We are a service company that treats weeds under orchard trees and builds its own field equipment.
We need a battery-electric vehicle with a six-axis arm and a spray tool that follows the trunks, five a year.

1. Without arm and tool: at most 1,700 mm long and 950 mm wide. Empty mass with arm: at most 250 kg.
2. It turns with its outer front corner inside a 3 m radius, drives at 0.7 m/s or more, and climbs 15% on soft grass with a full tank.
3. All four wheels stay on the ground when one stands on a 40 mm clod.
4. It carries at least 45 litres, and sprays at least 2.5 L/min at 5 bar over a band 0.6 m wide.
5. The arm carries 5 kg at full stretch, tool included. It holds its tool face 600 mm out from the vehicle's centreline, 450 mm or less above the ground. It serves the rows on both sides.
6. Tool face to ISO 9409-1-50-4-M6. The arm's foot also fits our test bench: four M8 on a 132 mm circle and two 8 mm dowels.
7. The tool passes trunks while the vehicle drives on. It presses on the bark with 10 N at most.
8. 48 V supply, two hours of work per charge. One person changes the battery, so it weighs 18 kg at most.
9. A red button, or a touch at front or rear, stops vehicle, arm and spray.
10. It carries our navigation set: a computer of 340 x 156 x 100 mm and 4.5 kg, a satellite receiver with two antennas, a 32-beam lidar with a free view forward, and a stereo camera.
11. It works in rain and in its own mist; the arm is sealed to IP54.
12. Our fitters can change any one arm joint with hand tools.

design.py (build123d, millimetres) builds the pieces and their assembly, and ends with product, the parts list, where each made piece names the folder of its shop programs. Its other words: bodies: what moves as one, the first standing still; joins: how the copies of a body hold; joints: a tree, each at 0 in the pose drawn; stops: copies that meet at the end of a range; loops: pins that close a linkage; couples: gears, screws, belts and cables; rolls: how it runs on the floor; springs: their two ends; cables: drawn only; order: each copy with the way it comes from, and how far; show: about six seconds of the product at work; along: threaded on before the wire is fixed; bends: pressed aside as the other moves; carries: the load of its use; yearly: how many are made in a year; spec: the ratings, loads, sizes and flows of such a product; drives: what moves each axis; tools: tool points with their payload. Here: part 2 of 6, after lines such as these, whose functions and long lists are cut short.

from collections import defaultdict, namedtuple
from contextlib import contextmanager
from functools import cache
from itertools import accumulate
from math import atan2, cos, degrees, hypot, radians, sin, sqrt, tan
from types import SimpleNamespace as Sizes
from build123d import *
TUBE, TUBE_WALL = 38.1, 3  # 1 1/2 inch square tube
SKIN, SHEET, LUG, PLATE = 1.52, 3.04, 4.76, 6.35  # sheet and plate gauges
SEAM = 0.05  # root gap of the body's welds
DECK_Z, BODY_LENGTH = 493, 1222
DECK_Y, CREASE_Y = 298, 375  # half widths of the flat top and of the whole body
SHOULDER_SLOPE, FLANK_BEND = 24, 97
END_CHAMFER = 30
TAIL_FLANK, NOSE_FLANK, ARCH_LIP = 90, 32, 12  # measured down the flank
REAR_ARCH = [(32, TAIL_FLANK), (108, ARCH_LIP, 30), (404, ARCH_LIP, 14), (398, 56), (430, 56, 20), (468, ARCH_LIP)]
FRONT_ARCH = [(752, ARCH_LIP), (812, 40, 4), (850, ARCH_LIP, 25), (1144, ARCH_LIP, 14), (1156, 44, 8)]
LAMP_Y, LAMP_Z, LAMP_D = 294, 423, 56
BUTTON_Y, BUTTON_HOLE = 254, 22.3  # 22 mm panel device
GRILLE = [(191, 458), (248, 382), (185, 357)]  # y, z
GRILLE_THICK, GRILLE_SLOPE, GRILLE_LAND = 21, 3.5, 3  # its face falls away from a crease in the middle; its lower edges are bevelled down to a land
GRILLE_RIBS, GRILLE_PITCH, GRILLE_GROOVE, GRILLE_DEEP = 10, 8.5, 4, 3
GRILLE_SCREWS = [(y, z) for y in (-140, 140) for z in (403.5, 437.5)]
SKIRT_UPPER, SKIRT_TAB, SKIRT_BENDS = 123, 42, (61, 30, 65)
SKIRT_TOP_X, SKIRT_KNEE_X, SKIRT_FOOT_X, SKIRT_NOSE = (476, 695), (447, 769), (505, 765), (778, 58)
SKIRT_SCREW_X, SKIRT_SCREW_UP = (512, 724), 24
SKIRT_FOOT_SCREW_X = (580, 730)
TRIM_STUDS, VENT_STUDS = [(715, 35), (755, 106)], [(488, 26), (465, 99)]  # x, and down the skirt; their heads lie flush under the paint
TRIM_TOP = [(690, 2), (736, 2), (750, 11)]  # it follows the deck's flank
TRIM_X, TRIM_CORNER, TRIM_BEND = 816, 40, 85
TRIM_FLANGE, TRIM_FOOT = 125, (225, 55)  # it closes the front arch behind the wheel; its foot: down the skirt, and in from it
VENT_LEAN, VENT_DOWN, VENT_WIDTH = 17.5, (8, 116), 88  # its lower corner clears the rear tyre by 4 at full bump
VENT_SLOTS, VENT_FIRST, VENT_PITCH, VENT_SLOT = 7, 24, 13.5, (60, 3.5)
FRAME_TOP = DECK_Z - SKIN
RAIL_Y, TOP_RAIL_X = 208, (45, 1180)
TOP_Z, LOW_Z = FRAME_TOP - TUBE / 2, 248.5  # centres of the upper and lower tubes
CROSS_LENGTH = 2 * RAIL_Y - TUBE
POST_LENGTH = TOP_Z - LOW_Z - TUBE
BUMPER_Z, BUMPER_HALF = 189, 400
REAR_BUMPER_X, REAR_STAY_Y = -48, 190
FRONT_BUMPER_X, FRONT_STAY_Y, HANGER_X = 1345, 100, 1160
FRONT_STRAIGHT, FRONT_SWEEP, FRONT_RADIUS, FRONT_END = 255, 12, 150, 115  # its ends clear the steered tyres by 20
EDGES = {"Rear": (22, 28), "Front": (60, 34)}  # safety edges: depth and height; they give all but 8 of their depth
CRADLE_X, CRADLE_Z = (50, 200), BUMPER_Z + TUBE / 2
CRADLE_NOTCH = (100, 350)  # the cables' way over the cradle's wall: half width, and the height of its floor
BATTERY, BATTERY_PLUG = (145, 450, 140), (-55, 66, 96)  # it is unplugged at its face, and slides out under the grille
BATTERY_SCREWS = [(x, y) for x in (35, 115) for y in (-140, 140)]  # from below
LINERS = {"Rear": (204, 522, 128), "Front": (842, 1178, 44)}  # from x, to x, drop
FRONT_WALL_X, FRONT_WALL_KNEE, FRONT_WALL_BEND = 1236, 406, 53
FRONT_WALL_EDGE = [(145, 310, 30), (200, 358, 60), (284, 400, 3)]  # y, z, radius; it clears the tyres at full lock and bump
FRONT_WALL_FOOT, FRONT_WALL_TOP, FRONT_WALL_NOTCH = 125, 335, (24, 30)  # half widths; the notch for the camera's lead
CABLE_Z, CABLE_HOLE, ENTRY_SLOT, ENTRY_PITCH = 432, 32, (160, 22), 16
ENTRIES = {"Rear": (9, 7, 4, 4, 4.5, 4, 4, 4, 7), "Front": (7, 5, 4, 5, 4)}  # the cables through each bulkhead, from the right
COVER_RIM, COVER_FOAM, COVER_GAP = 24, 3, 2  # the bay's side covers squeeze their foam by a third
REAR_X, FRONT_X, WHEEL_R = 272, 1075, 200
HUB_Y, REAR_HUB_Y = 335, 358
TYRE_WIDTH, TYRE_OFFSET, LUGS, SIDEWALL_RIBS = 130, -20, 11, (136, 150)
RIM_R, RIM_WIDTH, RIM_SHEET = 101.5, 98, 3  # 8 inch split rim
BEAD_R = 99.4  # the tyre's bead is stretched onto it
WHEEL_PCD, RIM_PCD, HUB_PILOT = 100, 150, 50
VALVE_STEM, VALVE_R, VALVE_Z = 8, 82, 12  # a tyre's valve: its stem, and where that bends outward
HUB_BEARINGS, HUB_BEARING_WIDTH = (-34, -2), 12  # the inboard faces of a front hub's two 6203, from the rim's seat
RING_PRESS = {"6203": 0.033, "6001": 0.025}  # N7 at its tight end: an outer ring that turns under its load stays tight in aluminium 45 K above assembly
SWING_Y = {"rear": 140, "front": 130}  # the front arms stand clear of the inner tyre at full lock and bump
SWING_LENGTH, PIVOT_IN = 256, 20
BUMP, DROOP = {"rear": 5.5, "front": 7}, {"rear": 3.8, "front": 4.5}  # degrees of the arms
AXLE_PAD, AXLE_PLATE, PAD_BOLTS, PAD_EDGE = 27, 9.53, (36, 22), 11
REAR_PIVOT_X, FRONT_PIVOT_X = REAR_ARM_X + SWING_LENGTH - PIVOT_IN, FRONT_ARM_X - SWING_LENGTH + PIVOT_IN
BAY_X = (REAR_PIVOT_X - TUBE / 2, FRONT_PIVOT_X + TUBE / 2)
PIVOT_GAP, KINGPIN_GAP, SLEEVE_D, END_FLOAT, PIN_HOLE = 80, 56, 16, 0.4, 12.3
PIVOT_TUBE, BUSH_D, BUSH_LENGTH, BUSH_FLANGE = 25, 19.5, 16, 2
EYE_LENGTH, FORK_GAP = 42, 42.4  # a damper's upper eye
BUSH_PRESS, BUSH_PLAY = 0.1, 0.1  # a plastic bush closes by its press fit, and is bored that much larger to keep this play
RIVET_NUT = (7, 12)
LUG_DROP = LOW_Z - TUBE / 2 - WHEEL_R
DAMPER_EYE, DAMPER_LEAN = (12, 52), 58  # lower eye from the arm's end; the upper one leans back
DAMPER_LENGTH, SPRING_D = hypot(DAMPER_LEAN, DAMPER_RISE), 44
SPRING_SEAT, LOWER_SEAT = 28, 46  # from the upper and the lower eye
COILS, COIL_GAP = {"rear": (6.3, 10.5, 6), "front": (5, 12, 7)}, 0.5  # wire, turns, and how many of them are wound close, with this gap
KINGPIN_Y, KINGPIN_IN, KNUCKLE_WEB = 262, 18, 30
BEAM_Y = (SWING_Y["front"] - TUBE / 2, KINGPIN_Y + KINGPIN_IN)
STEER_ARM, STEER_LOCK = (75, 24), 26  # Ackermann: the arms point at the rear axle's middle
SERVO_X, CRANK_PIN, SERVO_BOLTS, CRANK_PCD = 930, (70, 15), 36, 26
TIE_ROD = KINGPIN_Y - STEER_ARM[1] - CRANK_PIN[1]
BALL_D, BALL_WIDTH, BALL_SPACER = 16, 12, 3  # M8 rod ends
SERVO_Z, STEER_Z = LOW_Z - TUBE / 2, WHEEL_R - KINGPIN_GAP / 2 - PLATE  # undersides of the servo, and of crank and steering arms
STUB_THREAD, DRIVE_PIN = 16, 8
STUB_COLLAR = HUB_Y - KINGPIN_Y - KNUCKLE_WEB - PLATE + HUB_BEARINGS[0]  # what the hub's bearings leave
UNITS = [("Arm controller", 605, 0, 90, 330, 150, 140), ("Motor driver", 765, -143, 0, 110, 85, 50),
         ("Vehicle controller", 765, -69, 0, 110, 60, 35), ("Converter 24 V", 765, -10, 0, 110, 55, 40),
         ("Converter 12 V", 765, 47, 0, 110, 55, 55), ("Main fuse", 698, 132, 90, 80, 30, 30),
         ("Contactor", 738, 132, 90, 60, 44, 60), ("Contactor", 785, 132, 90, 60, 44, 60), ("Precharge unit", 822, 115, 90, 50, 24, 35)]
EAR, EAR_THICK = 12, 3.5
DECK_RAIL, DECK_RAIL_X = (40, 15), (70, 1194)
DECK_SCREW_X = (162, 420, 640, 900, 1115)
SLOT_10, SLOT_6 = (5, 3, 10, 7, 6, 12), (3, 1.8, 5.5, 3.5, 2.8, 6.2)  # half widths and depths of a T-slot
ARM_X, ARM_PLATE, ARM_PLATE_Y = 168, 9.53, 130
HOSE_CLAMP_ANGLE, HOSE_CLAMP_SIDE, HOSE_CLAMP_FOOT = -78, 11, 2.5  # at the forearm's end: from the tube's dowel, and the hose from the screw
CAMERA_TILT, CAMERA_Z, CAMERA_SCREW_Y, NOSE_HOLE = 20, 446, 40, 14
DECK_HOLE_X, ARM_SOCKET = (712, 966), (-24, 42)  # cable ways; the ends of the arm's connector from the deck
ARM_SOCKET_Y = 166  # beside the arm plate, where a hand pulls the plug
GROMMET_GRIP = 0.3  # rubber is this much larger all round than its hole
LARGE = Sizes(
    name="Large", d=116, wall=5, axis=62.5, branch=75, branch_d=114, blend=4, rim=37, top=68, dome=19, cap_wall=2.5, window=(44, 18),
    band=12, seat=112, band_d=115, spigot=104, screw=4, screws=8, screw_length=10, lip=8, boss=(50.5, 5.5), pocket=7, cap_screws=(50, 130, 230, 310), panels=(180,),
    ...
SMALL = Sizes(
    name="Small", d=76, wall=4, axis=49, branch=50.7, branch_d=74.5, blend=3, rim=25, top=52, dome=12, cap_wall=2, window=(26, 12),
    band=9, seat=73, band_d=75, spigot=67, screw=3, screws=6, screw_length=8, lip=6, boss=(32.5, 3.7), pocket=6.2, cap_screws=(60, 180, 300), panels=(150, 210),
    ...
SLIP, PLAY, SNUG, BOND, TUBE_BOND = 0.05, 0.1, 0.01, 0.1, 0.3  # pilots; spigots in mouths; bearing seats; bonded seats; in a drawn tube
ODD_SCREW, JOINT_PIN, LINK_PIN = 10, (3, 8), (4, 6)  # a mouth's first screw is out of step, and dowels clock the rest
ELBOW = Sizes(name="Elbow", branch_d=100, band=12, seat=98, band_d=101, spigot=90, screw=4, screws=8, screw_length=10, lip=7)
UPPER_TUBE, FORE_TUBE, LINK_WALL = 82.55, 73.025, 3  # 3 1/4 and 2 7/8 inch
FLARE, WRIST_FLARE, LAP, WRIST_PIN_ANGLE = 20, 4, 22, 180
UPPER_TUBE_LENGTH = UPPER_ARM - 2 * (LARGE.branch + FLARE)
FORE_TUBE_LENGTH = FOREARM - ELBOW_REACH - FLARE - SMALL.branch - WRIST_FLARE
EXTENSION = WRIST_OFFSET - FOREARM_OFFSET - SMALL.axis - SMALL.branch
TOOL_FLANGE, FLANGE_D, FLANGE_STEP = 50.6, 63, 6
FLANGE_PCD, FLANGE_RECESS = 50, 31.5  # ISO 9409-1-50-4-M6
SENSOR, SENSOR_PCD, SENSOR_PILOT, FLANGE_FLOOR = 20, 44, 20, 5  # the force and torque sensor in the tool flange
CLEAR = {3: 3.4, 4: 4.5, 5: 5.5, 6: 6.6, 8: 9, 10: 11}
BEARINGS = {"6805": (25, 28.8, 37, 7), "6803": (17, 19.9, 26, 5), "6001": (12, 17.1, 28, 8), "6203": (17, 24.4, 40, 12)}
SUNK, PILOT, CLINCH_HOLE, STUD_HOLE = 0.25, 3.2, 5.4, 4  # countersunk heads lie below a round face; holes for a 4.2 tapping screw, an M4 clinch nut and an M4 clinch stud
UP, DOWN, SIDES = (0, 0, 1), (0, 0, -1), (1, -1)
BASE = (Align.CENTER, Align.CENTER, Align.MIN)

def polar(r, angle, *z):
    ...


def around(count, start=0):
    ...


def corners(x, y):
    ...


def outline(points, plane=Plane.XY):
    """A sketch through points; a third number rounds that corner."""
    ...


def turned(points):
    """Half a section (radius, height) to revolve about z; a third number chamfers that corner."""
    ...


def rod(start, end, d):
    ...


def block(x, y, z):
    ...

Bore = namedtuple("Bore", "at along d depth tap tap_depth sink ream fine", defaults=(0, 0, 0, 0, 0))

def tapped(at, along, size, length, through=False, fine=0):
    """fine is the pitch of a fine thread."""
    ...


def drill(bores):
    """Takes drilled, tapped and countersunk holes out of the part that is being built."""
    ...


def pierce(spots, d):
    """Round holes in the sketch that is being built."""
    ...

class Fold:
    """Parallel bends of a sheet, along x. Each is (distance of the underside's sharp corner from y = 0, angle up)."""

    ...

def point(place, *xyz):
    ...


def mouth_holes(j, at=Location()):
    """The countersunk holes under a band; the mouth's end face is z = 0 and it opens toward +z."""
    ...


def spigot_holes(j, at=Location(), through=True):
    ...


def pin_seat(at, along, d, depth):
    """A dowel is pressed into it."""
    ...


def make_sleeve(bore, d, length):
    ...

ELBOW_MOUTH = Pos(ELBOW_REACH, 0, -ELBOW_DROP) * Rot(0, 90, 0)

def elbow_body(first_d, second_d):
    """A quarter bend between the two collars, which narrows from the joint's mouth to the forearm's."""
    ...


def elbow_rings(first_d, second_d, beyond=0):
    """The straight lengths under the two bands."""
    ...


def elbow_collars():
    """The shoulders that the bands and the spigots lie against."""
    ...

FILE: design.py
def elbow_room():
    return elbow_body(LARGE.spigot - 3, ELBOW.spigot - 3)


def elbow_holes():
    return mouth_holes(LARGE) + mouth_holes(ELBOW, ELBOW_MOUTH)


def make_elbow():
    with BuildPart() as part:
        add([elbow_body(LARGE.branch_d, ELBOW.branch_d), *elbow_rings(LARGE.seat, ELBOW.seat)])
        add([elbow_room(), *elbow_rings(LARGE.spigot, ELBOW.spigot, 1)], mode=Mode.SUBTRACT)
        add(elbow_collars())
        chamfer([e for e in part.edges().filter_by(GeomType.CIRCLE) if e.is_closed and any(
            abs(2 * e.radius - j.spigot) + (e.arc_center - at.position).length < 0.01 for j, at in ((LARGE, Location()), (ELBOW, ELBOW_MOUTH)))], 0.4)
        drill(elbow_holes())
    return part.part


def tube_flange_holes(j, tube, flare, angle=0):
    nose = (tube - 2 * LINK_WALL - TUBE_BOND) / 2
    return spigot_holes(j) + [pin_seat(polar(nose, angle, flare + LAP / 2), polar(-1, angle, 0), LINK_PIN[0], max(3, nose - j.spigot / 2 + j.lip) + 0.5)]


def make_tube_flange(j, tube, flare, angle=0):
    """Sits in a mouth; the link's tube is bonded over its nose, and a dowel at that angle keeps the link's axes parallel."""
    r, nose = (j.spigot - PLAY) / 2, (tube - 2 * LINK_WALL - TUBE_BOND) / 2
    with BuildPart() as part:
        revolve(turned([(r - j.lip, -j.band + 0.3), (r, -j.band + 0.3, 0.6), (r, 0), (j.band_d / 2 - 0.5, 0), (j.band_d / 2 - 0.5, flare / 4), (tube / 2, flare), (nose, flare),
                        (nose, flare + LAP, 0.6), (min(nose - 3, r - j.lip), flare + LAP), (min(nose - 3, r - j.lip), flare / 2 + 2), (r - j.lip, 0)]), Axis.Z)
        drill(tube_flange_holes(j, tube, flare, angle))
    return part.part


def make_upper_arm_flange():
    return make_tube_flange(LARGE, UPPER_TUBE, FLARE)


def make_forearm_flange():
    return make_tube_flange(ELBOW, FORE_TUBE, FLARE)


def hose_clamp_thread():
    nose, angle = (FORE_TUBE - 2 * LINK_WALL - TUBE_BOND) / 2, WRIST_PIN_ANGLE - HOSE_CLAMP_ANGLE
    return [tapped(polar(nose, angle, WRIST_FLARE + LAP / 2), polar(-1, angle, 0), 4, nose - SMALL.spigot / 2 + SMALL.lip + 0.5, True)]


def make_wrist_flange():
    with BuildPart() as part:
        add(make_tube_flange(SMALL, FORE_TUBE, WRIST_FLARE, WRIST_PIN_ANGLE))
        drill(hose_clamp_thread())
    return part.part


def link_holes(tube, length):
    return [Bore((tube / 2, 0, z), (-1, 0, 0), LINK_PIN[0] - 0.2, LINK_WALL + 0.5, ream=LINK_PIN[0] + 0.02) for z in (LAP / 2, length - LAP / 2)]


def forearm_holes():
    return link_holes(FORE_TUBE, FORE_TUBE_LENGTH) + [Bore(polar(FORE_TUBE / 2, HOSE_CLAMP_ANGLE, FORE_TUBE_LENGTH - LAP / 2), polar(-1, HOSE_CLAMP_ANGLE, 0), CLEAR[4], LINK_WALL + 0.5)]


def make_link_tube(tube, length, holes):
    with BuildPart() as part:
        add(make_sleeve(tube - 2 * LINK_WALL, tube, length))
        drill(holes)
    return part.part


def make_upper_arm_tube():
    return make_link_tube(UPPER_TUBE, UPPER_TUBE_LENGTH, link_holes(UPPER_TUBE, UPPER_TUBE_LENGTH))


def make_forearm_tube():
    return make_link_tube(FORE_TUBE, FORE_TUBE_LENGTH, forearm_holes())


WRIST_FUSE = (26, 90, 124)  # from the forearm's axis, and along it from the elbow's mouth


def make_wrist_fuse():
    """Its adhesive pad lies on the inside of the forearm's tube."""
    x, start, end = WRIST_FUSE
    with BuildPart() as part:
        add(block((x - 5, FORE_TUBE), (-7, 7), (start, end)))
        add(rod((0, 0, start), (0, 0, end), FORE_TUBE - 2 * LINK_WALL - BOND), mode=Mode.INTERSECT)
    return part.part


def extension_holes():
    return mouth_holes(SMALL) + spigot_holes(SMALL, Pos(0, 0, -EXTENSION))


def make_wrist_extension():
    j, r = SMALL, (SMALL.spigot - PLAY) / 2
    with BuildPart() as part:
        revolve(turned([(j.spigot / 2, 0, 0.4), (j.seat / 2, 0), (j.seat / 2, -j.band), (j.band_d / 2, -j.band), (j.band_d / 2, -EXTENSION), (r, -EXTENSION),
                        (r, -EXTENSION - j.band + 0.3, 0.6), (r - j.lip, -EXTENSION - j.band + 0.3), (r - j.lip, -j.band), (j.spigot / 2, -j.band)]), Axis.Z)
        drill(extension_holes())
    return part.part


def flange_screws():
    return [polar(FLANGE_PCD / 2, a) for a in around(4, 45)]


SOCKET_Z, FLOOR_Z = -18, SENSOR - TOOL_FLANGE  # the tool's M8 socket, on the far side; the sensor's seat
SOCKET_SPOT, SOCKET_PITCH = (13, 1), 1  # the spot face that the socket's O-ring seals on; M8 x 1 as on connectors to IEC 61076-2-104
SOCKET_SEAT = SMALL.band_d / 2 - SOCKET_SPOT[1]


def sensor_screws():
    return [polar(SENSOR_PCD / 2, a) for a in around(4, 45)]


def tool_flange_holes():
    top = FLOOR_Z + FLANGE_FLOOR
    return (mouth_holes(SMALL) + [Bore((x, y, top), DOWN, CLEAR[5], FLANGE_FLOOR) for x, y in sensor_screws()]
            + [pin_seat((SENSOR_PCD / 2, 0, top), DOWN, JOINT_PIN[0], FLANGE_FLOOR), tapped((0, SOCKET_SEAT, SOCKET_Z), (0, -1, 0), 8, 7, True, fine=SOCKET_PITCH)])


def make_tool_flange():
    j, end, bore, pocket = SMALL, FLANGE_STEP - TOOL_FLANGE, (SENSOR_PILOT + SLIP) / 2, FLANGE_D / 2 + 0.5
    with BuildPart() as part:
        revolve(turned([(bore, FLOOR_Z, 0.4), (pocket, FLOOR_Z), (pocket, end, 0.4), (j.band_d / 2, end, 2), (j.band_d / 2, -j.band), (j.seat / 2, -j.band), (j.seat / 2, 0),
                        (j.spigot / 2, 0, 0.4), (j.spigot / 2, -j.band), (j.spigot / 2 - 2, -j.band), (j.spigot / 2 - 2, FLOOR_Z + FLANGE_FLOOR), (bore, FLOOR_Z + FLANGE_FLOOR)]), Axis.Z)
        drill([Bore((0, j.band_d / 2, SOCKET_Z), (0, -1, 0), *SOCKET_SPOT)])
        drill(tool_flange_holes())
    return part.part


def sensor_threads():
    return [tapped((x, y, 0), UP, 6, 10, True) for x, y in flange_screws()] + [tapped((x, y, SENSOR), DOWN, 5, 8.5, True) for x, y in sensor_screws()]


def make_force_sensor():
    """Its face at z = 0 is the arm's tool face."""
    with BuildPart() as part:
        revolve(turned([(0, 6), (FLANGE_RECESS / 2, 6), (FLANGE_RECESS / 2, 0, 0.5), (FLANGE_D / 2, 0, 0.5), (FLANGE_D / 2, SENSOR, 0.5),
                        (SENSOR_PILOT / 2, SENSOR), (SENSOR_PILOT / 2, SENSOR + 3, 0.4), (0, SENSOR + 3)]), Axis.Z)
        drill(sensor_threads() + [Bore((0, FLANGE_PCD / 2, 0), UP, 6.02, 7), Bore((SENSOR_PCD / 2, 0, SENSOR), DOWN, JOINT_PIN[0] + SLIP, 4)])
    return part.part


def make_tool_socket():
    with BuildPart() as part:
        revolve(turned([(0, -8), (4, -8), (4, 0), (5.5, 0), (5.5, 3), (4, 3), (4, 8), (3, 8), (3, 2), (0, 2)]), Axis.Z)
    return part.part


# ================================================================ frame
def square_tube(plane):
    with BuildSketch(plane) as section:
        Rectangle(TUBE, TUBE)
        Rectangle(TUBE - 2 * TUBE_WALL, TUBE - 2 * TUBE_WALL, mode=Mode.SUBTRACT)
    return section.sketch


def wall_holes(x):
    """For a rivet nut in whichever side of the tube faces outward."""
    return [Bore((x, s * TUBE / 2, 0), (0, -s, 0), RIVET_NUT[0], TUBE_WALL) for s in SIDES]


def make_tube(length, holes=()):
    """Square tube along x, from x = 0."""
    with BuildPart() as part:
        extrude(square_tube(Plane.YZ), length)
        if holes:
            drill(holes)
    return part.part


def vent(length):
    """Lets the air out of a tube that is welded shut."""
    return [Bore((length / 2, 0, -TUBE / 2), UP, 4, TUBE_WALL)]


def liner_screws(end):
    return LINERS[end][0] + 25, LINERS[end][1] - 25


def liner_flat(end):
    """Keeps the wheel's dirt off the frame; y = 0 is the top rail's middle."""
    x0, x1, drop = LINERS[end]
    with BuildSketch() as flat:
        add(outline([(x0, 14, 3), (x0, -drop, 10), (x1, -drop, 10), (x1, 14, 3)]))
        pierce([(x, 0) for x in liner_screws(end)], CLEAR[5])
    return flat.sketch


def make_rear_liner():
    return make_plate(liner_flat("Rear"), SKIN)


def make_front_liner():
    return make_plate(liner_flat("Front"), SKIN)


COVER_X, COVER_Z = ((a, (a + b) / 2, b) for a, b in ((REAR_PIVOT_X, FRONT_PIVOT_X), (LOW_Z, TOP_Z)))
COVER_SCREWS = [(x, z) for x in COVER_X for z in COVER_Z if (x, z) != (COVER_X[1], COVER_Z[1])]


def bay_cover_flat(window=False):
    """Closes the bay's side against the wheels' spray; y is the vehicle's z."""
    wide, high = COVER_X[2] - COVER_X[0], COVER_Z[2] - COVER_Z[0]
    with BuildSketch() as flat:
        with Locations((COVER_X[1], COVER_Z[1])):
            RectangleRounded(wide + COVER_RIM, high + COVER_RIM, 6)
            if window:
                Rectangle(wide - COVER_RIM, high - COVER_RIM, mode=Mode.SUBTRACT)
        pierce(COVER_SCREWS, CLEAR[5])
    return flat.sketch


def make_bay_cover():
    return make_plate(bay_cover_flat(), SKIN)


def make_cover_gasket():
    return make_plate(bay_cover_flat(window=True), COVER_FOAM)


HANGER_LENGTH = TOP_Z - BUMPER_Z - TUBE
REAR_STAY_LENGTH = CRADLE_X[1] - 10 - REAR_BUMPER_X - TUBE / 2
FRONT_STAY_LENGTH = FRONT_BUMPER_X - HANGER_X
# Length and holes of each straight tube
TUBES = {
    "Top rail": (TOP_RAIL_X[1] - TOP_RAIL_X[0], [Bore((x - TOP_RAIL_X[0], 0, TUBE / 2), DOWN, RIVET_NUT[0], TUBE_WALL) for x in DECK_SCREW_X]
                 + [hole for x in (*liner_screws("Rear"), *COVER_X, *liner_screws("Front")) for hole in wall_holes(x - TOP_RAIL_X[0])]),
    "Lower rail": (BAY_X[1] - BAY_X[0], [Bore((x - BAY_X[0], 0, -TUBE / 2), UP, RIVET_NUT[0], TUBE_WALL) for x in SKIRT_FOOT_SCREW_X]
                   + [hole for x in COVER_X for hole in wall_holes(x - BAY_X[0])]),
    "Cross tube": (CROSS_LENGTH, vent(CROSS_LENGTH)),
    "Post": (POST_LENGTH, wall_holes(POST_LENGTH / 2)),
    "Hanger": (HANGER_LENGTH, vent(HANGER_LENGTH)),
    "Rear stay": (REAR_STAY_LENGTH, []),
    "Front stay": (FRONT_STAY_LENGTH, []),
    "Rear bumper": (2 * BUMPER_HALF, []),
    "Swing arm": (SWING_LENGTH, [Bore((SWING_LENGTH - PIVOT_IN, TUBE / 2, 0), (0, -1, 0), PIVOT_TUBE, TUBE)]),
    "Axle beam": (BEAM_Y[1] - BEAM_Y[0], [Bore((KINGPIN_Y - BEAM_Y[0], 0, TUBE / 2), DOWN, PIVOT_TUBE, TUBE)]),
}


def bumper_path(offset=0):
    """The front bumper's centre line, from its right end; offset moves it forward."""
    r = FRONT_RADIUS + offset
    bend = [(r * cos(radians(a)) - FRONT_RADIUS, FRONT_STRAIGHT + r * sin(radians(a))) for a in (0, FRONT_SWEEP / 2, FRONT_SWEEP)]
    end = (bend[2][0] - FRONT_END * sin(radians(FRONT_SWEEP)), bend[2][1] + FRONT_END * cos(radians(FRONT_SWEEP)))
    right = [(x, -y) for x, y in (*bend, end)]
    with BuildLine() as path:
        Line(right[3], right[2])
        ThreePointArc(*right[2::-1])
        Line(right[0], bend[0])
        ThreePointArc(*bend)
        Line(bend[2], end)
    return path.wire(), Plane((*right[3], 0), x_dir=polar(1, -FRONT_SWEEP, 0), z_dir=polar(1, 90 - FRONT_SWEEP, 0))


def make_front_bumper():
    path, start = bumper_path()
    with BuildPart() as part:
        sweep(square_tube(start), path)
    return part.part


def make_rivet_nut():  # without the bulge that setting raises behind the wall
    return make_sleeve(5, *RIVET_NUT)


def make_tube_plug():  # its ribs are drawn squeezed flat
    inside = TUBE - 2 * TUBE_WALL
    with BuildPart() as part:
        Box(TUBE, TUBE, 3, align=BASE)
        fillet(part.edges().group_by(Axis.Z)[-1], 2)
        with BuildSketch():
            Rectangle(inside, inside)
            Rectangle(inside - 4, inside - 4, mode=Mode.SUBTRACT)
        extrude(amount=-12)
    return part.part


def edge_section(plane, end):
    """A hollow rubber safety edge; it stands on x = 0."""
    deep, half = EDGES[end][0], EDGES[end][1] / 2
    with BuildSketch(plane) as section:
        add(outline([(0, -half), (deep, -half, half - 1), (deep, half, half - 1), (0, half)]))
        add(outline([(5, 3 - half), (deep - 3, 3 - half, half - 4), (deep - 3, half - 3, half - 4), (5, half - 3)]), mode=Mode.SUBTRACT)
    return section.sketch


def make_front_safety_edge():
    path, start = bumper_path(TUBE / 2)
    with BuildPart() as part:
        sweep(edge_section(start, "Front"), path)
    return part.part


def make_rear_safety_edge():
    with BuildPart() as part:
        extrude(edge_section(Plane.XZ, "Rear"), BUMPER_HALF, both=True)
    return part.part


CRADLE_HALF = RAIL_Y + TUBE / 2 + SHEET
CRADLE_FOLD = Fold(SHEET, 3, (CRADLE_HALF, 90), (-CRADLE_HALF, 90))


def battery_cradle_flat():
    with BuildSketch() as flat:
        Rectangle(CRADLE_X[1] - CRADLE_X[0], 2 * CRADLE_FOLD.flat(CRADLE_HALF + TOP_Z - CRADLE_Z), align=(Align.MIN, Align.CENTER))
        pierce(BATTERY_SCREWS, CLEAR[6])
    return flat.sketch


def make_folded(fold, blank):
    with BuildPart() as part:
        add(fold.solids(blank))
    return part.part


def make_plate(blank, thickness, holes=()):
    with BuildPart() as part:
        extrude(blank, thickness, dir=UP)
        if holes:
            drill(holes)
    return part.part


def make_battery_cradle():
    return make_folded(CRADLE_FOLD, battery_cradle_flat())


def cradle_wall_flat():
    """Closes the cradle in front of the battery, and takes its sideways loads up to the top rails; x is the vehicle's y, and y its z."""
    (half, floor), top = CRADLE_NOTCH, TOP_Z - TUBE / 2 - SEAM
    side = [(CRADLE_HALF, CRADLE_Z, CRADLE_FOLD.radius + SHEET), (CRADLE_HALF, top), (RAIL_Y - TUBE, top, 6), (half, floor, 25)]
    return outline(side + [(-x, *rest) for x, *rest in side[::-1]])


def make_cradle_wall():
    return make_plate(cradle_wall_flat(), SHEET)


FRONT_WALL_Z = BUMPER_Z + TUBE / 2

FRONT_WALL_FOLD = Fold(SKIN, 1.6, (FRONT_WALL_KNEE - FRONT_WALL_Z, -FRONT_WALL_BEND))


def front_wall_flat():
    """x is the vehicle's y, and y runs up from the stays."""
    f, (half, deep) = FRONT_WALL_FOLD, FRONT_WALL_NOTCH
    top = f.flat(FRONT_WALL_KNEE - FRONT_WALL_Z + (FRONT_WALL_X - HANGER_X - TUBE / 2 - SEAM) / sin(radians(FRONT_WALL_BEND)))
    side = [(FRONT_WALL_FOOT, 0), *[(y, z - FRONT_WALL_Z, r) for y, z, r in FRONT_WALL_EDGE], *[(FRONT_WALL_EDGE[-1][0], y) for y in f.zone(0)],
            (FRONT_WALL_TOP, top, 4), (half, top), (half, top - deep, 8)]
    return outline(side + [(-x, *rest) for x, *rest in side[::-1]])


def make_front_wall():
    return make_folded(FRONT_WALL_FOLD, front_wall_flat())


def unit_screws(x, y, turn, length):
    return [(x + dx, y + dy) for dx, dy in (polar(length / 2 + EAR / 2, turn + a) for a in (0, 180))]


def floor_flat():
    """Seam-welded all round."""
    with BuildSketch() as flat:
        with Locations((sum(BAY_X) / 2, 0)):
            Rectangle(BAY_X[1] - BAY_X[0] - 2 * SEAM, CROSS_LENGTH - 2 * SEAM)
    return flat.sketch


def floor_holes():
    return [tapped((*spot, LUG), DOWN, 4, LUG, True) for _, *unit in UNITS for spot in unit_screws(*unit[:4])]


def make_floor():
    return make_plate(floor_flat(), LUG, floor_holes())


def bulkhead_flat():
    """It rises between the top rails, where a bead of sealant joins it to the deck."""
    with BuildSketch() as flat:
        for wide, high in ((2 * RAIL_Y, POST_LENGTH + TUBE / 2), (CROSS_LENGTH - 2 * SEAM, FRAME_TOP - LOW_Z)):
            Rectangle(wide, high - SEAM, align=(Align.CENTER, Align.MIN))
        with Locations((0, CABLE_Z - LOW_Z)):
            SlotOverall(*ENTRY_SLOT, mode=Mode.SUBTRACT)
    return flat.sketch


def make_bulkhead():
    return make_plate(bulkhead_flat(), SKIN)


def entry_y(end, k):
    return (k - (len(ENTRIES[end]) - 1) / 2) * ENTRY_PITCH


def make_entry_plate(end):  # its inner lip is left out
    """Rubber that closes round each cable; x is the vehicle's y."""
    with BuildPart() as part:
        for more, amount in ((3, 2), (GROMMET_GRIP, -4)):
            with BuildSketch():
                SlotOverall(*(size + 2 * more for size in ENTRY_SLOT))
            extrude(amount=amount)
        drill([Bore((entry_y(end, k), 0, 2), DOWN, d, 6) for k, d in enumerate(ENTRIES[end])])
    return part.part


def pivot_lug_flat():
    with BuildSketch() as flat:
        add(outline([(-16, LUG_DROP), (-16, -16, 15), (16, -16, 15), (16, LUG_DROP)]))
        pierce([(0, 0)], PIN_HOLE)
    return flat.sketch


def make_pivot_lug():
    return make_plate(pivot_lug_flat(), LUG)


def damper_lug_flat():
    x, z = DAMPER_EYE
    with BuildSketch() as flat:
        add(outline([(-56, -5), (-8, -5), (-8, z - 16, 4), (x + 14, z - 16, 6), (x + 14, z + 14, 13), (x - 14, z + 14, 13), (-56, 16)]))
        pierce([DAMPER_EYE], PIN_HOLE)
    return flat.sketch


def make_damper_lug():
    return make_plate(damper_lug_flat(), LUG)


def axle_plate_flat():
    """Its two rows of screws take the drive's and the brake's torque."""
    with BuildSketch() as flat:
        RectangleRounded(*(2 * (half + PAD_EDGE) for half in PAD_BOLTS), 6)
        pierce(corners(*PAD_BOLTS), CLEAR[8])
    return flat.sketch


def make_axle_plate():
    return make_plate(axle_plate_flat(), AXLE_PLATE)


def servo_plate_flat():
    """Welded under the front sill; the servo stands at its origin."""
    root = FRONT_PIVOT_X - TUBE / 2 + 4 - SERVO_X
    with BuildSketch() as flat:
        add(outline([(root, -75, 4), (-SERVO_BOLTS, -75), (50, -50, 6), (50, 50, 6), (-SERVO_BOLTS, 75), (root, 75, 4)]))
        pierce([(0, 0)], 44)
        pierce(corners(SERVO_BOLTS, SERVO_BOLTS), CLEAR[6])
    return flat.sketch


def make_servo_plate():
    return make_plate(servo_plate_flat(), PLATE)


def knuckle_lug_flat():
    with BuildSketch() as flat:
        add(outline([(-20, KNUCKLE_WEB), (-20, -18, 17), (20, -18, 17), (20, KNUCKLE_WEB)]))
        pierce([(0, 0)], PIN_HOLE)
    return flat.sketch


def make_knuckle_lug():
    return make_plate(knuckle_lug_flat(), PLATE)


def steering_arm_flat():
    x, y = -STEER_ARM[0], -STEER_ARM[1]
    with BuildSketch() as flat:
        add(outline([(-20, KNUCKLE_WEB), (-20, 12, 8), (x - 12, y + 10, 10), (x - 12, y - 16, 10), (20, -18, 17), (20, KNUCKLE_WEB)]))
        pierce([(0, 0)], PIN_HOLE)
    return flat.sketch


def steering_arm_holes():
    return [tapped((-STEER_ARM[0], -STEER_ARM[1], PLATE), DOWN, 8, PLATE, True)]


def make_steering_arm():
    return make_plate(steering_arm_flat(), PLATE, steering_arm_holes())


def knuckle_web_flat():
    with BuildSketch() as flat:
        RectangleRounded(52, KINGPIN_GAP + 2 * PLATE + 14, 4)
        pierce([(0, 0)], 17.2)
    return flat.sketch


def make_knuckle_web():
    return make_plate(knuckle_web_flat(), PLATE)


def crank_flat():
    x, y = CRANK_PIN
    with BuildSketch() as flat:
        add(outline([(-22, -20, 18), (x + 13, -y - 14, 11), (x + 13, y + 14, 11), (-22, 20, 18)]))
        pierce([polar(CRANK_PCD / 2, a) for a in around(4, 45)], CLEAR[5])
    return flat.sketch


def drive_pins():
    return [polar(CRANK_PCD / 2, a) for a in around(2)]


def crank_holes():
    return ([tapped((CRANK_PIN[0], s * CRANK_PIN[1], PLATE), DOWN, 8, PLATE, True) for s in SIDES]
            + [Bore((x, y, PLATE), DOWN, DRIVE_PIN - 0.2, PLATE, ream=DRIVE_PIN + 0.02) for x, y in drive_pins()])


def make_crank():
    return make_plate(crank_flat(), PLATE, crank_holes())


def pivot_tube_length(gap):
    return gap - END_FLOAT - 2 * BUSH_FLANGE


def make_pivot_tube(gap):
    """The reamer is run through it again once it is welded in."""
    r, z = (PIVOT_TUBE - PLAY) / 2, pivot_tube_length(gap) / 2
    with BuildPart() as part:
        revolve(turned([(BUSH_D / 2, -z, 0.4), (r, -z, 0.4), (r, z, 0.4), (BUSH_D / 2, z, 0.4)]), Axis.Z)
    return part.part


def make_pivot_bush():
    """It runs dry, at 5 MPa with the tank full; its flange stands on z = 0."""
    r, bore = (BUSH_D + BUSH_PRESS) / 2, (SLEEVE_D + BUSH_PRESS + BUSH_PLAY) / 2
    with BuildPart() as part:
        revolve(turned([(bore, -BUSH_LENGTH, 0.3), (r, -BUSH_LENGTH, 0.6), (r, 0), (PIVOT_TUBE / 2 + 1, 0), (PIVOT_TUBE / 2 + 1, BUSH_FLANGE, 0.3), (bore, BUSH_FLANGE, 0.4)]), Axis.Z)
    return part.part


def make_stub_axle():
    """Goes through the knuckle's web from behind, where its head is welded; z = 0 is the web's back."""
    shoulder = HUB_Y - KINGPIN_Y - KNUCKLE_WEB + HUB_BEARINGS[1] + HUB_BEARING_WIDTH - 0.5
    with BuildPart() as part:
        revolve(turned([(0, -3), (13, -3, 0.5), (13, 0), (8.495, 0), (8.495, shoulder, 0.5), (6, shoulder), (6, shoulder + STUB_THREAD + 3, 1), (0, shoulder + STUB_THREAD + 3)]), Axis.Z)
    return part.part


def make_hub_collar():
    return make_sleeve(17.2, 22, STUB_COLLAR)


def make_hub_spacer():
    return make_sleeve(17.2, 22, HUB_BEARINGS[1] - HUB_BEARINGS[0] - HUB_BEARING_WIDTH)


def wheel_threads(depth):
    return [tapped(polar(WHEEL_PCD / 2, a, 0), DOWN, 10, depth, True) for a in around(4)]


def make_front_hub():
    """z = 0 is the face that the rim lies on. Its bearings are sealed and of class C3; a side slip puts 2.2 kN on one, half its static rating."""
    seat, (back, outer), inner = (BEARINGS["6203"][2] - RING_PRESS["6203"]) / 2, HUB_BEARINGS, HUB_BEARINGS[0] + HUB_BEARING_WIDTH
    with BuildPart() as part:
        revolve(turned([(seat, back, 0.5), (27, back, 1), (27, -14), (62, -14, 1), (62, 0, 1), (HUB_PILOT / 2 - 0.1, 0), (HUB_PILOT / 2 - 0.1, 14, 1), (seat, 14, 0.5),
                        (seat, outer), (seat - 2.5, outer), (seat - 2.5, inner), (seat, inner)]), Axis.Z)
        drill(wheel_threads(14))
    return part.part


# ================================================================ bought running gear
def make_tyre():
    """Axis z, about its middle plane."""
    w, bead, crown = TYRE_WIDTH / 2, RIM_WIDTH / 2, WHEEL_R - 18
    with BuildPart() as lug:  # rows across the tread: place, lead round the tyre, width, root and tip radius
        for z, lead, wide, root, tip in ((3, 0, 18, crown - 5, WHEEL_R), (24, 18, 18, crown - 7, WHEEL_R), (46, 32, 18, crown - 14, WHEEL_R - 4), (w - 5, 37, 20, 157, WHEEL_R - 9), (w, 37, 20, 157, 178)):
            with BuildSketch(Plane.XY.offset(z).rotated((0, 0, degrees(lead / WHEEL_R)))):
                add(outline([(root, -wide / 2 - 2), (tip, -wide / 2 + 2), (tip, wide / 2 - 2), (root, wide / 2 + 2)]))
        loft(ruled=True)
    with BuildPart() as part:
        half = [(BEAD_R, bead), (113, bead), (128, w - 2, 14), (172, w - 2, 22), (crown + 2, 0)]
        room = [(BEAD_R, bead - 10), (116, bead - 9), (132, w - 14, 8), (162, w - 16, 12), (crown - 8, 0)]
        revolve(outline(half + [(r, -z, *c) for r, z, *c in half[-2::-1]] + [(r, -z, *c) for r, z, *c in room] + room[-2::-1], Plane.XZ), Axis.Z)
        revolve([outline([(r - 2, s * (w - 4)), (r + 2, s * (w - 4)), (r + 1, s * (w - 0.8)), (r - 1, s * (w - 0.8))], Plane.XZ) for r in SIDEWALL_RIBS for s in SIDES], Axis.Z)
        other = Rot(0, 0, 180 / LUGS) * lug.part.mirror(Plane.XY)
        add([Rot(0, 0, a) * one for a in around(LUGS) for one in (lug.part, other)])
    return part.part


def make_rim_half(depth):
    """The disc lies on z = 0 and the well rises to depth."""
    t, r = RIM_SHEET, RIM_R
    with BuildPart() as part:
        revolve(outline([(HUB_PILOT / 2, 0), (r, 0, 10), (r, depth), (112, depth), (112, depth + t), (r - t, depth + t, 4), (r - t, t, 7), (HUB_PILOT / 2, t)], Plane.XZ), Axis.Z)
        drill([Bore(polar(WHEEL_PCD / 2, a, t), DOWN, CLEAR[10], t) for a in around(4)] + [Bore(polar(RIM_PCD / 2, a, t), DOWN, CLEAR[8], t) for a in around(4, 45)])
    return part.part


def make_inner_rim():
    return make_rim_half(RIM_WIDTH / 2 - TYRE_OFFSET + RIM_SHEET)


def make_outer_rim():
    with BuildPart() as part:
        add(make_rim_half(RIM_WIDTH / 2 + TYRE_OFFSET - RIM_SHEET))
        drill([Bore((RIM_R, 0, VALVE_Z), (-1, 0, 0), VALVE_STEM, RIM_SHEET + 1)])
    return part.part


def make_tyre_valve():  # the tube behind it is left out
    """It stands in the outer rim's well."""
    with BuildPart() as part:
        add([rod((RIM_R, 0, VALVE_Z), (VALVE_R - 4, 0, VALVE_Z), VALVE_STEM), rod((VALVE_R, 0, VALVE_Z), (VALVE_R, 0, VALVE_Z + 14), 6)])
        with Locations((VALVE_R, 0, VALVE_Z + 12)):
            Cylinder(4.5, 10, align=BASE)
    return part.part


def make_transaxle():
    motor = (112, 70)
    with BuildPart() as part:
        add([rod((0, -REAR_HUB_Y + 16, 0), (0, REAR_HUB_Y - 16, 0), 46), rod((0, -50, 0), (0, 72, 0), 124),
             rod((motor[0], -78, motor[1]), (motor[0], 22, motor[1]), 110), rod((motor[0], -110, motor[1]), (motor[0], -78, motor[1]), 80)])
        with BuildSketch(Plane.XZ.offset(-20)):  # gear case
            SlotCenterPoint((motor[0] / 2, motor[1] / 2), motor, 116)
        extrude(amount=-48)
        wide, high = (half + PAD_EDGE for half in PAD_BOLTS)
        add([block((0, AXLE_PAD), (s * SWING_Y["rear"] - wide, s * SWING_Y["rear"] + wide), (-high, high)) for s in SIDES])
        drill(axle_threads() + [Bore((0, s * (REAR_HUB_Y - 16), 0), (0, -s, 0), 25.1, 200) for s in SIDES])
    return part.part


def axle_threads():
    return [tapped((AXLE_PAD, s * SWING_Y["rear"] + y, z), (-1, 0, 0), 8, 19, True) for s in SIDES for y, z in corners(*PAD_BOLTS)]


def make_half_shaft():
    with BuildPart() as part:
        revolve(turned([(0, -215), (12.5, -215), (12.5, -15), (62, -15, 1), (62, 0, 1), (HUB_PILOT / 2 - 0.1, 0), (HUB_PILOT / 2 - 0.1, 14, 1), (0, 14)]), Axis.Z)
        drill(wheel_threads(15))
    return part.part


def damper_stroke(angle):
    """From the drawn length to the stop that ends a swing of that angle."""
    return (SWING_LENGTH - PIVOT_IN + DAMPER_EYE[0]) * sin(radians(angle + 0.2))


def make_damper_body(end):
    """Hangs from its eye, which lies along y."""
    top = -94 + damper_stroke(BUMP[end]) + damper_stroke(DROOP[end])
    with BuildPart() as part:
        revolve(turned([(0, -8), (9, -8), (9, -SPRING_SEAT + 5), (SPRING_D / 2, -SPRING_SEAT + 5), (SPRING_D / 2, -SPRING_SEAT), (14, -SPRING_SEAT), (14, -110), (5.05, -110),
                        (5.05, -104), (11, -104), (11, top), (0, top)]), Axis.Z)
        add(rod((0, -EYE_LENGTH / 2, 0), (0, EYE_LENGTH / 2, 0), 24))
        drill([Bore((0, EYE_LENGTH / 2, 0), (0, -1, 0), 12.1, EYE_LENGTH)])
    return part.part


def make_damper_rod(end):
    eye, piston, half = -DAMPER_LENGTH, -104 + damper_stroke(DROOP[end]), TUBE / 2 - 0.2
    with BuildPart() as part:
        revolve(turned([(0, eye + 8), (9, eye + 8), (9, eye + LOWER_SEAT - 5), (SPRING_D / 2, eye + LOWER_SEAT - 5), (SPRING_D / 2, eye + LOWER_SEAT), (5, eye + LOWER_SEAT),
                        (5, piston), (10.95, piston), (10.95, piston + 10), (0, piston + 10)]), Axis.Z)
        add(rod((0, -half, eye), (0, half, eye), 24))
        drill([Bore((0, half, eye), (0, -1, 0), 12.1, TUBE)])
    return part.part


def make_coil_spring(end):
    """Two rates: the close turns at its foot lie together just above the full vehicle's weight."""
    wire, turns, close = COILS[end]
    low, r = close * (wire + COIL_GAP), (SPRING_D - wire) / 2
    high = DAMPER_LENGTH - SPRING_SEAT - LOWER_SEAT - wire - low
    with BuildPart() as part:
        path = Wire([Edge.make_helix(low / close, low, r, (0, 0, wire / 2)), Edge.make_helix(high / (turns - close), high, r, (0, 0, wire / 2 + low))])
        with BuildSketch(Plane(path @ 0, z_dir=path % 0)):
            Circle(wire / 2)
        sweep(path=path, is_frenet=True)
    return part.part


def servo_threads():
    return [tapped((x, y, 0), UP, 6, 12, True) for x, y in corners(SERVO_BOLTS, SERVO_BOLTS)]


def make_steering_servo():
    with BuildPart() as part:
        with BuildSketch():
            RectangleRounded(90, 90, 8)
        extrude(amount=50)
        Cylinder(36, 130, align=BASE)
        drill(servo_threads() + [Bore((0, 0, 0), UP, 25.1, 30)])
    return part.part


SERVO_DROP = SERVO_Z - STEER_Z - PLATE


def crank_threads():
    return [tapped(polar(CRANK_PCD / 2, a, -SERVO_DROP), UP, 5, 11, True) for a in around(4, 45)]


def make_servo_shaft():
    with BuildPart() as part:
        revolve(turned([(0, 29), (12.5, 29), (12.5, -SERVO_DROP + 13), (19, -SERVO_DROP + 13), (19, -SERVO_DROP), (0, -SERVO_DROP)]), Axis.Z)
        add([rod((x, y, -SERVO_DROP + 1), (x, y, -SERVO_DROP - PLATE), DRIVE_PIN - SLIP) for x, y in drive_pins()])
        drill(crank_threads())
    return part.part


def make_tie_rod():  # its length setting is left out
    with BuildPart() as part:
        add([rod((9, 0, 0), (TIE_ROD - 9, 0, 0), 8), *(rod((x, 0, -4.5), (x, 0, 4.5), 24) for x in (0, TIE_ROD))])
        with Locations((0, 0, 0), (TIE_ROD, 0, 0)):
            Sphere((BALL_D + PLAY) / 2, mode=Mode.SUBTRACT)
    return part.part


def make_rod_end_ball():
    with BuildPart() as part:
        Sphere(BALL_D / 2)
        Cylinder(BALL_D, BALL_WIDTH, mode=Mode.INTERSECT)
        Cylinder(4.05, BALL_D, mode=Mode.SUBTRACT)
    return part.part


def battery_threads():
    return [tapped((x, y, 0), UP, 6, 12, True) for x, y in BATTERY_SCREWS]


def panel_threads():
    return [tapped((1, y, z), (1, 0, 0), 4, 9, True) for y in (-162, 142) for z in (38, 92)]


def make_battery():
    """Stands on z = 0 with its face at x = 0."""
    length, width, height = BATTERY
    with BuildPart() as part:
        add(block((0, length), (-width / 2 + 2, width / 2 - 2), (0, height)))
        fillet(part.edges().filter_by(Axis.X), 4)
        add(block((-1, 3), (-195, 195), (14, 128)), mode=Mode.SUBTRACT)
        add(block((1, 4), (-188, 188), (20, 122)))
        add([rod((0, y, height / 2 + z), (-2, y, height / 2 + z), 8) for y, z in corners(210, 56)])  # the heads of its cover's screws
        drill(battery_threads() + panel_threads())
    return part.part


def make_battery_panel():
    """The charging socket, the power plug and the handle on the battery's face."""
    with BuildPart() as part:
        add(block((-5, 0), (-170, 150), (30, 100)))
        drill([Bore((0, *h.at[1:]), (-1, 0, 0), CLEAR[4], 5) for h in panel_threads()])
        add([block((-26, -5), (y - 24, y + 24), BATTERY_PLUG[1:]) for y in (-130, BATTERY_PLUG[0])] + [rod((-5, y, 65), (-24, y, 65), 30) for y in (40, 100)])
        add([block((-30, -5), (y - 6, y + 6), (36, 50)) for y in (-145, -30)] + [block((-38, -28), (-151, -24), (34, 52))])
    return part.part


def make_unit(length, width, height):
    """A boxed electrical unit with two ears and a socket on top."""
    with BuildPart() as part:
        Box(length, width, height, align=BASE)
        fillet(part.edges().filter_by(Axis.Z), 3)
        with BuildSketch():
            RectangleRounded(length + 2 * EAR, min(width - 8, 30), 3)
            pierce(unit_screws(0, 0, 0, length), CLEAR[4])
        extrude(amount=EAR_THICK)
        add(block((-length / 3, length / 3), (-8, 8), (height, height + 10)))
    return part.part


# ================================================================ body
# The sheets are measured on their inner faces.
INNER_Y = DECK_Y - SKIN * tan(radians(SHOULDER_SLOPE / 2))
SHOULDER = (CREASE_Y - DECK_Y) / cos(radians(SHOULDER_SLOPE)) - SKIN * (tan(radians(SHOULDER_SLOPE / 2)) + tan(radians(FLANK_BEND / 2)))
INNER_CREASE = (INNER_Y + SHOULDER * cos(radians(SHOULDER_SLOPE)), FRAME_TOP - SHOULDER * sin(radians(SHOULDER_SLOPE)))
FLANK_ANGLE = SHOULDER_SLOPE + FLANK_BEND
DECK_FOLD = Fold(SKIN, 1.6, *[(s * c, -a) for s in SIDES for c, a in ((INNER_Y, SHOULDER_SLOPE), (INNER_Y + SHOULDER, FLANK_BEND))])
END_SLOPE = hypot(END_CHAMFER, FRAME_TOP - INNER_CREASE[1])
END_FOLD = Fold(SKIN, 1.6, (END_SLOPE, -degrees(atan2(END_CHAMFER, FRAME_TOP - INNER_CREASE[1]))))


def deck_flat():
    """x is the vehicle's, from the tail of the body."""
    f, rear, front = DECK_FOLD, SKIN + SEAM, BODY_LENGTH - SKIN - SEAM
    crease, (top, top_end), (low, low_end) = INNER_Y + SHOULDER, f.zone(0), f.zone(1)

    def flank(points):
        return [(x, f.flat(crease + down), *r) for x, down, *r in points]

    def mitre(x, way):
        return [(x + way * END_CHAMFER, top_end), (x + way * 0.8, low), (x + way * 0.8, low_end)]

    side = (mitre(rear, 1) + flank([(rear + 0.8, TAIL_FLANK)] + REAR_ARCH) + [(REAR_ARCH[-1][0], low), (FRONT_ARCH[0][0], low)]
            + flank(FRONT_ARCH + [(front - 0.8, NOSE_FLANK)]) + mitre(front, -1)[::-1])
    with BuildSketch() as flat:
        add(outline(side + [(x, -y, *r) for x, y, *r in side[::-1]]))
        pierce([(x, s * RAIL_Y) for x in DECK_SCREW_X for s in SIDES], CLEAR[5])
        pierce([(x, s * f.flat(crease - SKIRT_SCREW_UP)) for x in SKIRT_SCREW_X for s in SIDES], CLEAR[4])
        pierce([(x, 0) for x in DECK_HOLE_X], CABLE_HOLE)
        pierce([(ARM_X, ARM_SOCKET_Y)], BUTTON_HOLE)
    return flat.sketch


def make_deck():
    return make_folded(DECK_FOLD, deck_flat())


def end_panel(flank):
    """Chamfer and upright face of the tail or the nose; y runs down from the deck's edge."""
    f, (start, end) = END_FOLD, END_FOLD.zone(0)
    foot = INNER_CREASE[0] + flank * cos(radians(FLANK_ANGLE)), f.flat(END_SLOPE + flank * sin(radians(FLANK_ANGLE)))
    side = [(INNER_Y - SEAM, 0), (INNER_CREASE[0] - 1.8, start), (INNER_CREASE[0] - 1.8, end), foot]
    return outline(side + [(-x, y) for x, y in side[::-1]])


def on_end_face(y, z):
    return y, END_FOLD.flat(END_SLOPE + INNER_CREASE[1] - z)


def tail_flat():
    with BuildSketch() as flat:
        add(end_panel(TAIL_FLANK))
        pierce([(s * BUTTON_Y, END_SLOPE / 2 - 1) for s in SIDES], BUTTON_HOLE)
        pierce([on_end_face(s * LAMP_Y, LAMP_Z) for s in SIDES], CLEAR[10])
        pierce([on_end_face(*spot) for spot in GRILLE_SCREWS], CLEAR[4])
    return flat.sketch


def make_tail():
    return make_folded(END_FOLD, tail_flat())


def nose_flat():
    with BuildSketch() as flat:
        add(end_panel(NOSE_FLANK))
        pierce([on_end_face(s * CAMERA_SCREW_Y, CAMERA_Z) for s in SIDES], PILOT)
        pierce([(0, END_SLOPE / 2)], NOSE_HOLE)
    return flat.sketch


def make_nose():
    return make_folded(END_FOLD, nose_flat())


def grille_outline():
    """x is the vehicle's y, and y its z."""
    side = [(*GRILLE[0], 3), (*GRILLE[1], 8), (*GRILLE[2], 8)]
    return outline(side + [(-x, y, r) for x, y, r in side[::-1]])


def grille_grooves():
    return [GRILLE[0][1] - 7.75 - k * GRILLE_PITCH for k in range(GRILLE_RIBS)]


def grille_holes():
    return [Bore((y, z, 0), UP, 5, 6) for y, z in GRILLE_SCREWS]


def grille_lower_edge():
    """The corners between which it is bevelled; the grille lies on the left of them."""
    return [Vector(-y, z) for y, z in GRILLE[1:]] + [Vector(y, z) for y, z in GRILLE[:0:-1]]


def make_grille():
    edge = grille_lower_edge()
    with BuildSketch(Plane.YZ) as grooves:
        with Locations(*[(z, GRILLE_THICK) for z in grille_grooves()]):
            SlotOverall(2 * GRILLE_DEEP, GRILLE_GROOVE, rotation=90)
    with BuildPart() as part:
        extrude(grille_outline(), GRILLE_THICK)
        for a, b in zip(edge, edge[1:]):
            split(bisect_by=Plane(a + Vector(0, 0, GRILLE_LAND), z_dir=(b - a).normalized().cross(Vector(UP)) + Vector(UP)), keep=Keep.BOTTOM)
        run, fall = polar(1, GRILLE_SLOPE)
        for s in SIDES:
            split(bisect_by=Plane((0, 0, GRILLE_THICK), z_dir=(s * fall, 0, run)), keep=Keep.BOTTOM)
            extrude(grooves.sketch, GRILLE[1][0] + 10, dir=(s * run, 0, -fall), mode=Mode.SUBTRACT)
        drill(grille_holes())
    return part.part


# A skirt's blank: y = 0 half way down its upper face; its tab lies under the deck's shoulder.
SKIRT_ANGLE = SHOULDER_SLOPE + SKIRT_BENDS[0]
SKIRT_FOOT = 142  # the flange that reaches in to the frame
SKIRT_TAB_SCREW = SKIRT_SCREW_UP - 1
SKIRT_CORNER = (Vector(INNER_CREASE) + Vector(polar(1, 180 - SHOULDER_SLOPE)) * (SKIRT_SCREW_UP - SKIRT_TAB_SCREW) + Vector(polar(SKIN, 270 - SHOULDER_SLOPE)))
SKIRT_KNEE = SKIRT_CORNER + Vector(polar(SKIRT_UPPER, -SKIRT_ANGLE))
SKIRT_LOWER = (SKIRT_KNEE.Y - LOW_Z + TUBE / 2) / sin(radians(SKIRT_ANGLE + SKIRT_BENDS[1]))
SKIRT_FOOT_SCREW = SKIRT_KNEE.X + SKIRT_LOWER * cos(radians(SKIRT_ANGLE + SKIRT_BENDS[1])) - RAIL_Y
SKIRT_FOLD = Fold(SKIN, 1.6, (-SKIRT_UPPER / 2, -SKIRT_BENDS[0]), (SKIRT_UPPER / 2, -SKIRT_BENDS[1]), (SKIRT_UPPER / 2 + SKIRT_LOWER, -SKIRT_BENDS[2]))


def skirt_flat(side):
    """The left skirt (side 1) has the vehicle's x, the right one its opposite."""
    f, top, knee = SKIRT_FOLD, -SKIRT_UPPER / 2, SKIRT_UPPER / 2
    foot, (down, back) = knee + SKIRT_LOWER, polar(VENT_DOWN[1], VENT_LEAN)
    tab, tab_x = f.flat(top - SKIRT_TAB), FRONT_ARCH[0][0] - 4
    rear = [(SKIRT_TOP_X[0], tab), (SKIRT_TOP_X[0], f.zone(0)[0]), (SKIRT_TOP_X[0] - back, top + down, 10), *[(SKIRT_KNEE_X[0], y) for y in f.zone(1)],
            (SKIRT_FOOT_X[0], f.flat(foot - 35)), (SKIRT_FOOT_X[0], f.flat(foot + SKIRT_FOOT))]
    front = [(tab_x, tab), (tab_x, f.zone(0)[1] - 3), (SKIRT_TOP_X[1], f.zone(0)[1] - 3), (SKIRT_TOP_X[1], f.zone(0)[0]), (SKIRT_NOSE[0], top + SKIRT_NOSE[1], 12),
             *[(SKIRT_KNEE_X[1], y) for y in f.zone(1)], (SKIRT_FOOT_X[1], f.zone(2)[0]), (SKIRT_FOOT_X[1], f.flat(foot + SKIRT_FOOT))]
    with BuildSketch() as flat:
        add(outline([(side * x, *rest) for x, *rest in rear + front[::-1]]))
        pierce([(side * x, f.flat(top - SKIRT_TAB_SCREW)) for x in SKIRT_SCREW_X], CLINCH_HOLE)
        pierce([(side * x, f.flat(foot + SKIRT_FOOT_SCREW)) for x in SKIRT_FOOT_SCREW_X], CLEAR[5])
        pierce([(side * x, top + down) for x, down in TRIM_STUDS + VENT_STUDS], STUD_HOLE)
    return flat.sketch


def make_left_skirt():
    return make_folded(SKIRT_FOLD, skirt_flat(1))


def make_right_skirt():
    return make_folded(SKIRT_FOLD, skirt_flat(-1))


# Trims and vents lie behind the skirt. Their blanks have the bend along x, and y = 0 a little before it.
TRIM_FOLD, VENT_FOLD = Fold(SKIN, 1.6, (10, -TRIM_BEND)), Fold(SKIN, 1.6, (10, -90))


def trim_place(side):
    """In the skirt's blank."""
    return Pos(side * (TRIM_X - 10), -SKIRT_UPPER / 2, -SKIN) * Rot(0, 0, -side * 90)


def vent_place(side):
    return Pos(side * SKIRT_TOP_X[0], -SKIRT_UPPER / 2, -SKIN) * Rot(0, 0, side * (90 + VENT_LEAN)) * Pos(0, -10 - SKIN, 0)


def behind_skirt(place, side, spots):
    return [tuple(point(place.inverse(), side * x, down - SKIRT_UPPER / 2, 0)[:2]) for x, down in spots]


def trim_flat(side):
    start, end = TRIM_FOLD.zone(0)
    low, (foot, inward) = SKIRT_UPPER - 3, TRIM_FOOT
    face = behind_skirt(trim_place(side), side, [(740, low), (740, 62), (TRIM_TOP[0][0], 36), *TRIM_TOP])
    flange = [(TRIM_CORNER, start), (TRIM_CORNER, end), (TRIM_CORNER, end + TRIM_FLANGE, 8), (foot, end + TRIM_FLANGE, 8), (foot, end + inward, 8), (low, end), (low, start)]
    with BuildSketch() as flat:
        add(outline(face + [(-side * down, *rest) for down, *rest in flange]))
        pierce(behind_skirt(trim_place(side), side, TRIM_STUDS), CLEAR[4])
    return flat.sketch


def make_left_trim():
    return make_folded(TRIM_FOLD, trim_flat(1))


def make_right_trim():
    return make_folded(TRIM_FOLD, trim_flat(-1))

def vent_flat(side):
    (top, foot), end = VENT_DOWN, VENT_FOLD.zone(0)[1]
    with BuildSketch() as flat:
        add(outline([(side * x, y, 3) for x, y in ((top, -18), (foot, -18), (foot, end + VENT_WIDTH), (top, end + VENT_WIDTH))]))
        pierce(behind_skirt(vent_place(side), side, VENT_STUDS), CLEAR[4])
        with Locations(*[(side * (VENT_FIRST + k * VENT_PITCH), end + VENT_WIDTH / 2) for k in range(VENT_SLOTS)]):
            SlotOverall(*VENT_SLOT, rotation=90, mode=Mode.SUBTRACT)
    return flat.sketch


def make_left_vent():
    return make_folded(VENT_FOLD, vent_flat(1))


def make_right_vent():
    return make_folded(VENT_FOLD, vent_flat(-1))


def make_tail_lamp():
    r = LAMP_D / 2
    with BuildPart() as part:
        revolve(turned([(0, -16), (5, -16), (5, 0), (r, 0), (r, 6, 2), (r - 9, 6), (r - 10, 3), (r - 14, 3), (r - 16, 5), (0, 5)]), Axis.Z)
    return part.part


def make_stop_button():
    with BuildPart() as part:
        revolve(outline([(0, -34), (10, -34), (10, -14), (11, -14), (11, 0), (18, 0), (18, 5), (10, 5), (10, 9), (17, 9), (17, 21, 5), (0, 21)], Plane.XZ), Axis.Z)
    return part.part


def make_master_switch():
    with BuildPart() as part:
        revolve(turned([(0, -34), (10, -34), (10, -14), (11, -14), (11, 0), (19, 0), (19, 9, 2), (0, 9)]), Axis.Z)
        extrude(outline([(-20, 8), (20, 8), (20, 24, 4), (-20, 18, 4)], Plane.YZ), 5, both=True)
    return part.part


def make_arm_socket():  # with its plug in
    low, high = ARM_SOCKET
    with BuildPart() as part:
        revolve(turned([(0, low), (10, low), (10, -14), (11, -14), (11, 0), (15, 0), (15, 4), (11.5, 4), (11.5, 8), (13.5, 8), (13.5, 26, 1), (9, 26), (7, high), (0, high)]), Axis.Z)
    return part.part


def make_ring_nut():
    with BuildPart() as part:
        with BuildSketch():
            RegularPolygon(13.5, 6, major_radius=False)
            Circle(11, mode=Mode.SUBTRACT)
        extrude(amount=5)
    return part.part


CAMERA_FOLD = Fold(SKIN, 1.6, (12, 90 - CAMERA_TILT))
CAMERA_OUT = 40


def camera_bracket_flat():
    with BuildSketch() as flat:
        add(outline([(x, y, 4) for x, y in ((-55, -9), (55, -9), (55, CAMERA_FOLD.flat(70)), (-55, CAMERA_FOLD.flat(70)))]))
        pierce([(s * CAMERA_SCREW_Y, y) for s in SIDES for y in (0, CAMERA_FOLD.flat(12 + CAMERA_OUT))], CLEAR[4])
    return flat.sketch


def make_camera_bracket():
    return make_folded(CAMERA_FOLD, camera_bracket_flat())


def camera_threads():
    return [tapped((s * CAMERA_SCREW_Y, 0, 0), UP, 4, 8, True) for s in SIDES]


def make_stereo_camera():
    """Looks along y."""
    with BuildPart() as part:
        with BuildSketch(Plane.XZ):
            with Locations((0, 15)):
                SlotOverall(175, 30)
        extrude(amount=21, both=True)
        drill(camera_threads() + [Bore((s * 60, 21, 15), (0, -1, 0), 18, 2) for s in SIDES])
    return part.part


# ================================================================ deck equipment
def t_slot(slot, face):
    """One slot of a profile, in the face at y = face."""
    mouth_half, lip, wide, deep, narrow, bottom = slot
    side = [(mouth_half, face + 1), (mouth_half, face - lip), (wide, face - lip), (wide, face - deep), (narrow, face - bottom)]
    return outline(side + [(-x, y) for x, y in side[::-1]])


def deck_rail_section():
    width, high = DECK_RAIL
    with BuildSketch() as section:
        Rectangle(width, high, align=(Align.CENTER, Align.MIN))
        add(t_slot(SLOT_10, high), mode=Mode.SUBTRACT)
        with Locations(*[(s * 15, high / 2) for s in SIDES]):
            Rectangle(5, high - 5, mode=Mode.SUBTRACT)
    return section.sketch


def deck_rail_holes():
    return [Bore((0, DECK_RAIL[1] - SLOT_10[5], x - DECK_RAIL_X[0]), (0, -1, 0), CLEAR[5], DECK_RAIL[1] - SLOT_10[5]) for x in DECK_SCREW_X]


def make_deck_rail():
    """Along z, with its slot toward +y."""
    return make_plate(deck_rail_section(), DECK_RAIL_X[1] - DECK_RAIL_X[0], deck_rail_holes())


def make_rail_end():
    width, high = DECK_RAIL
    with BuildPart() as part:
        extrude(outline([(0, 0), (0, high), (-12, high, 4), (-34, 2), (-34, 0)], Plane.ZY), width / 2, both=True)
        add([block((s * 15 - 2.3, s * 15 + 2.3), (2.7, high - 2.7), (0, 12)) for s in SIDES])  # glued into the rail's chambers
    return part.part
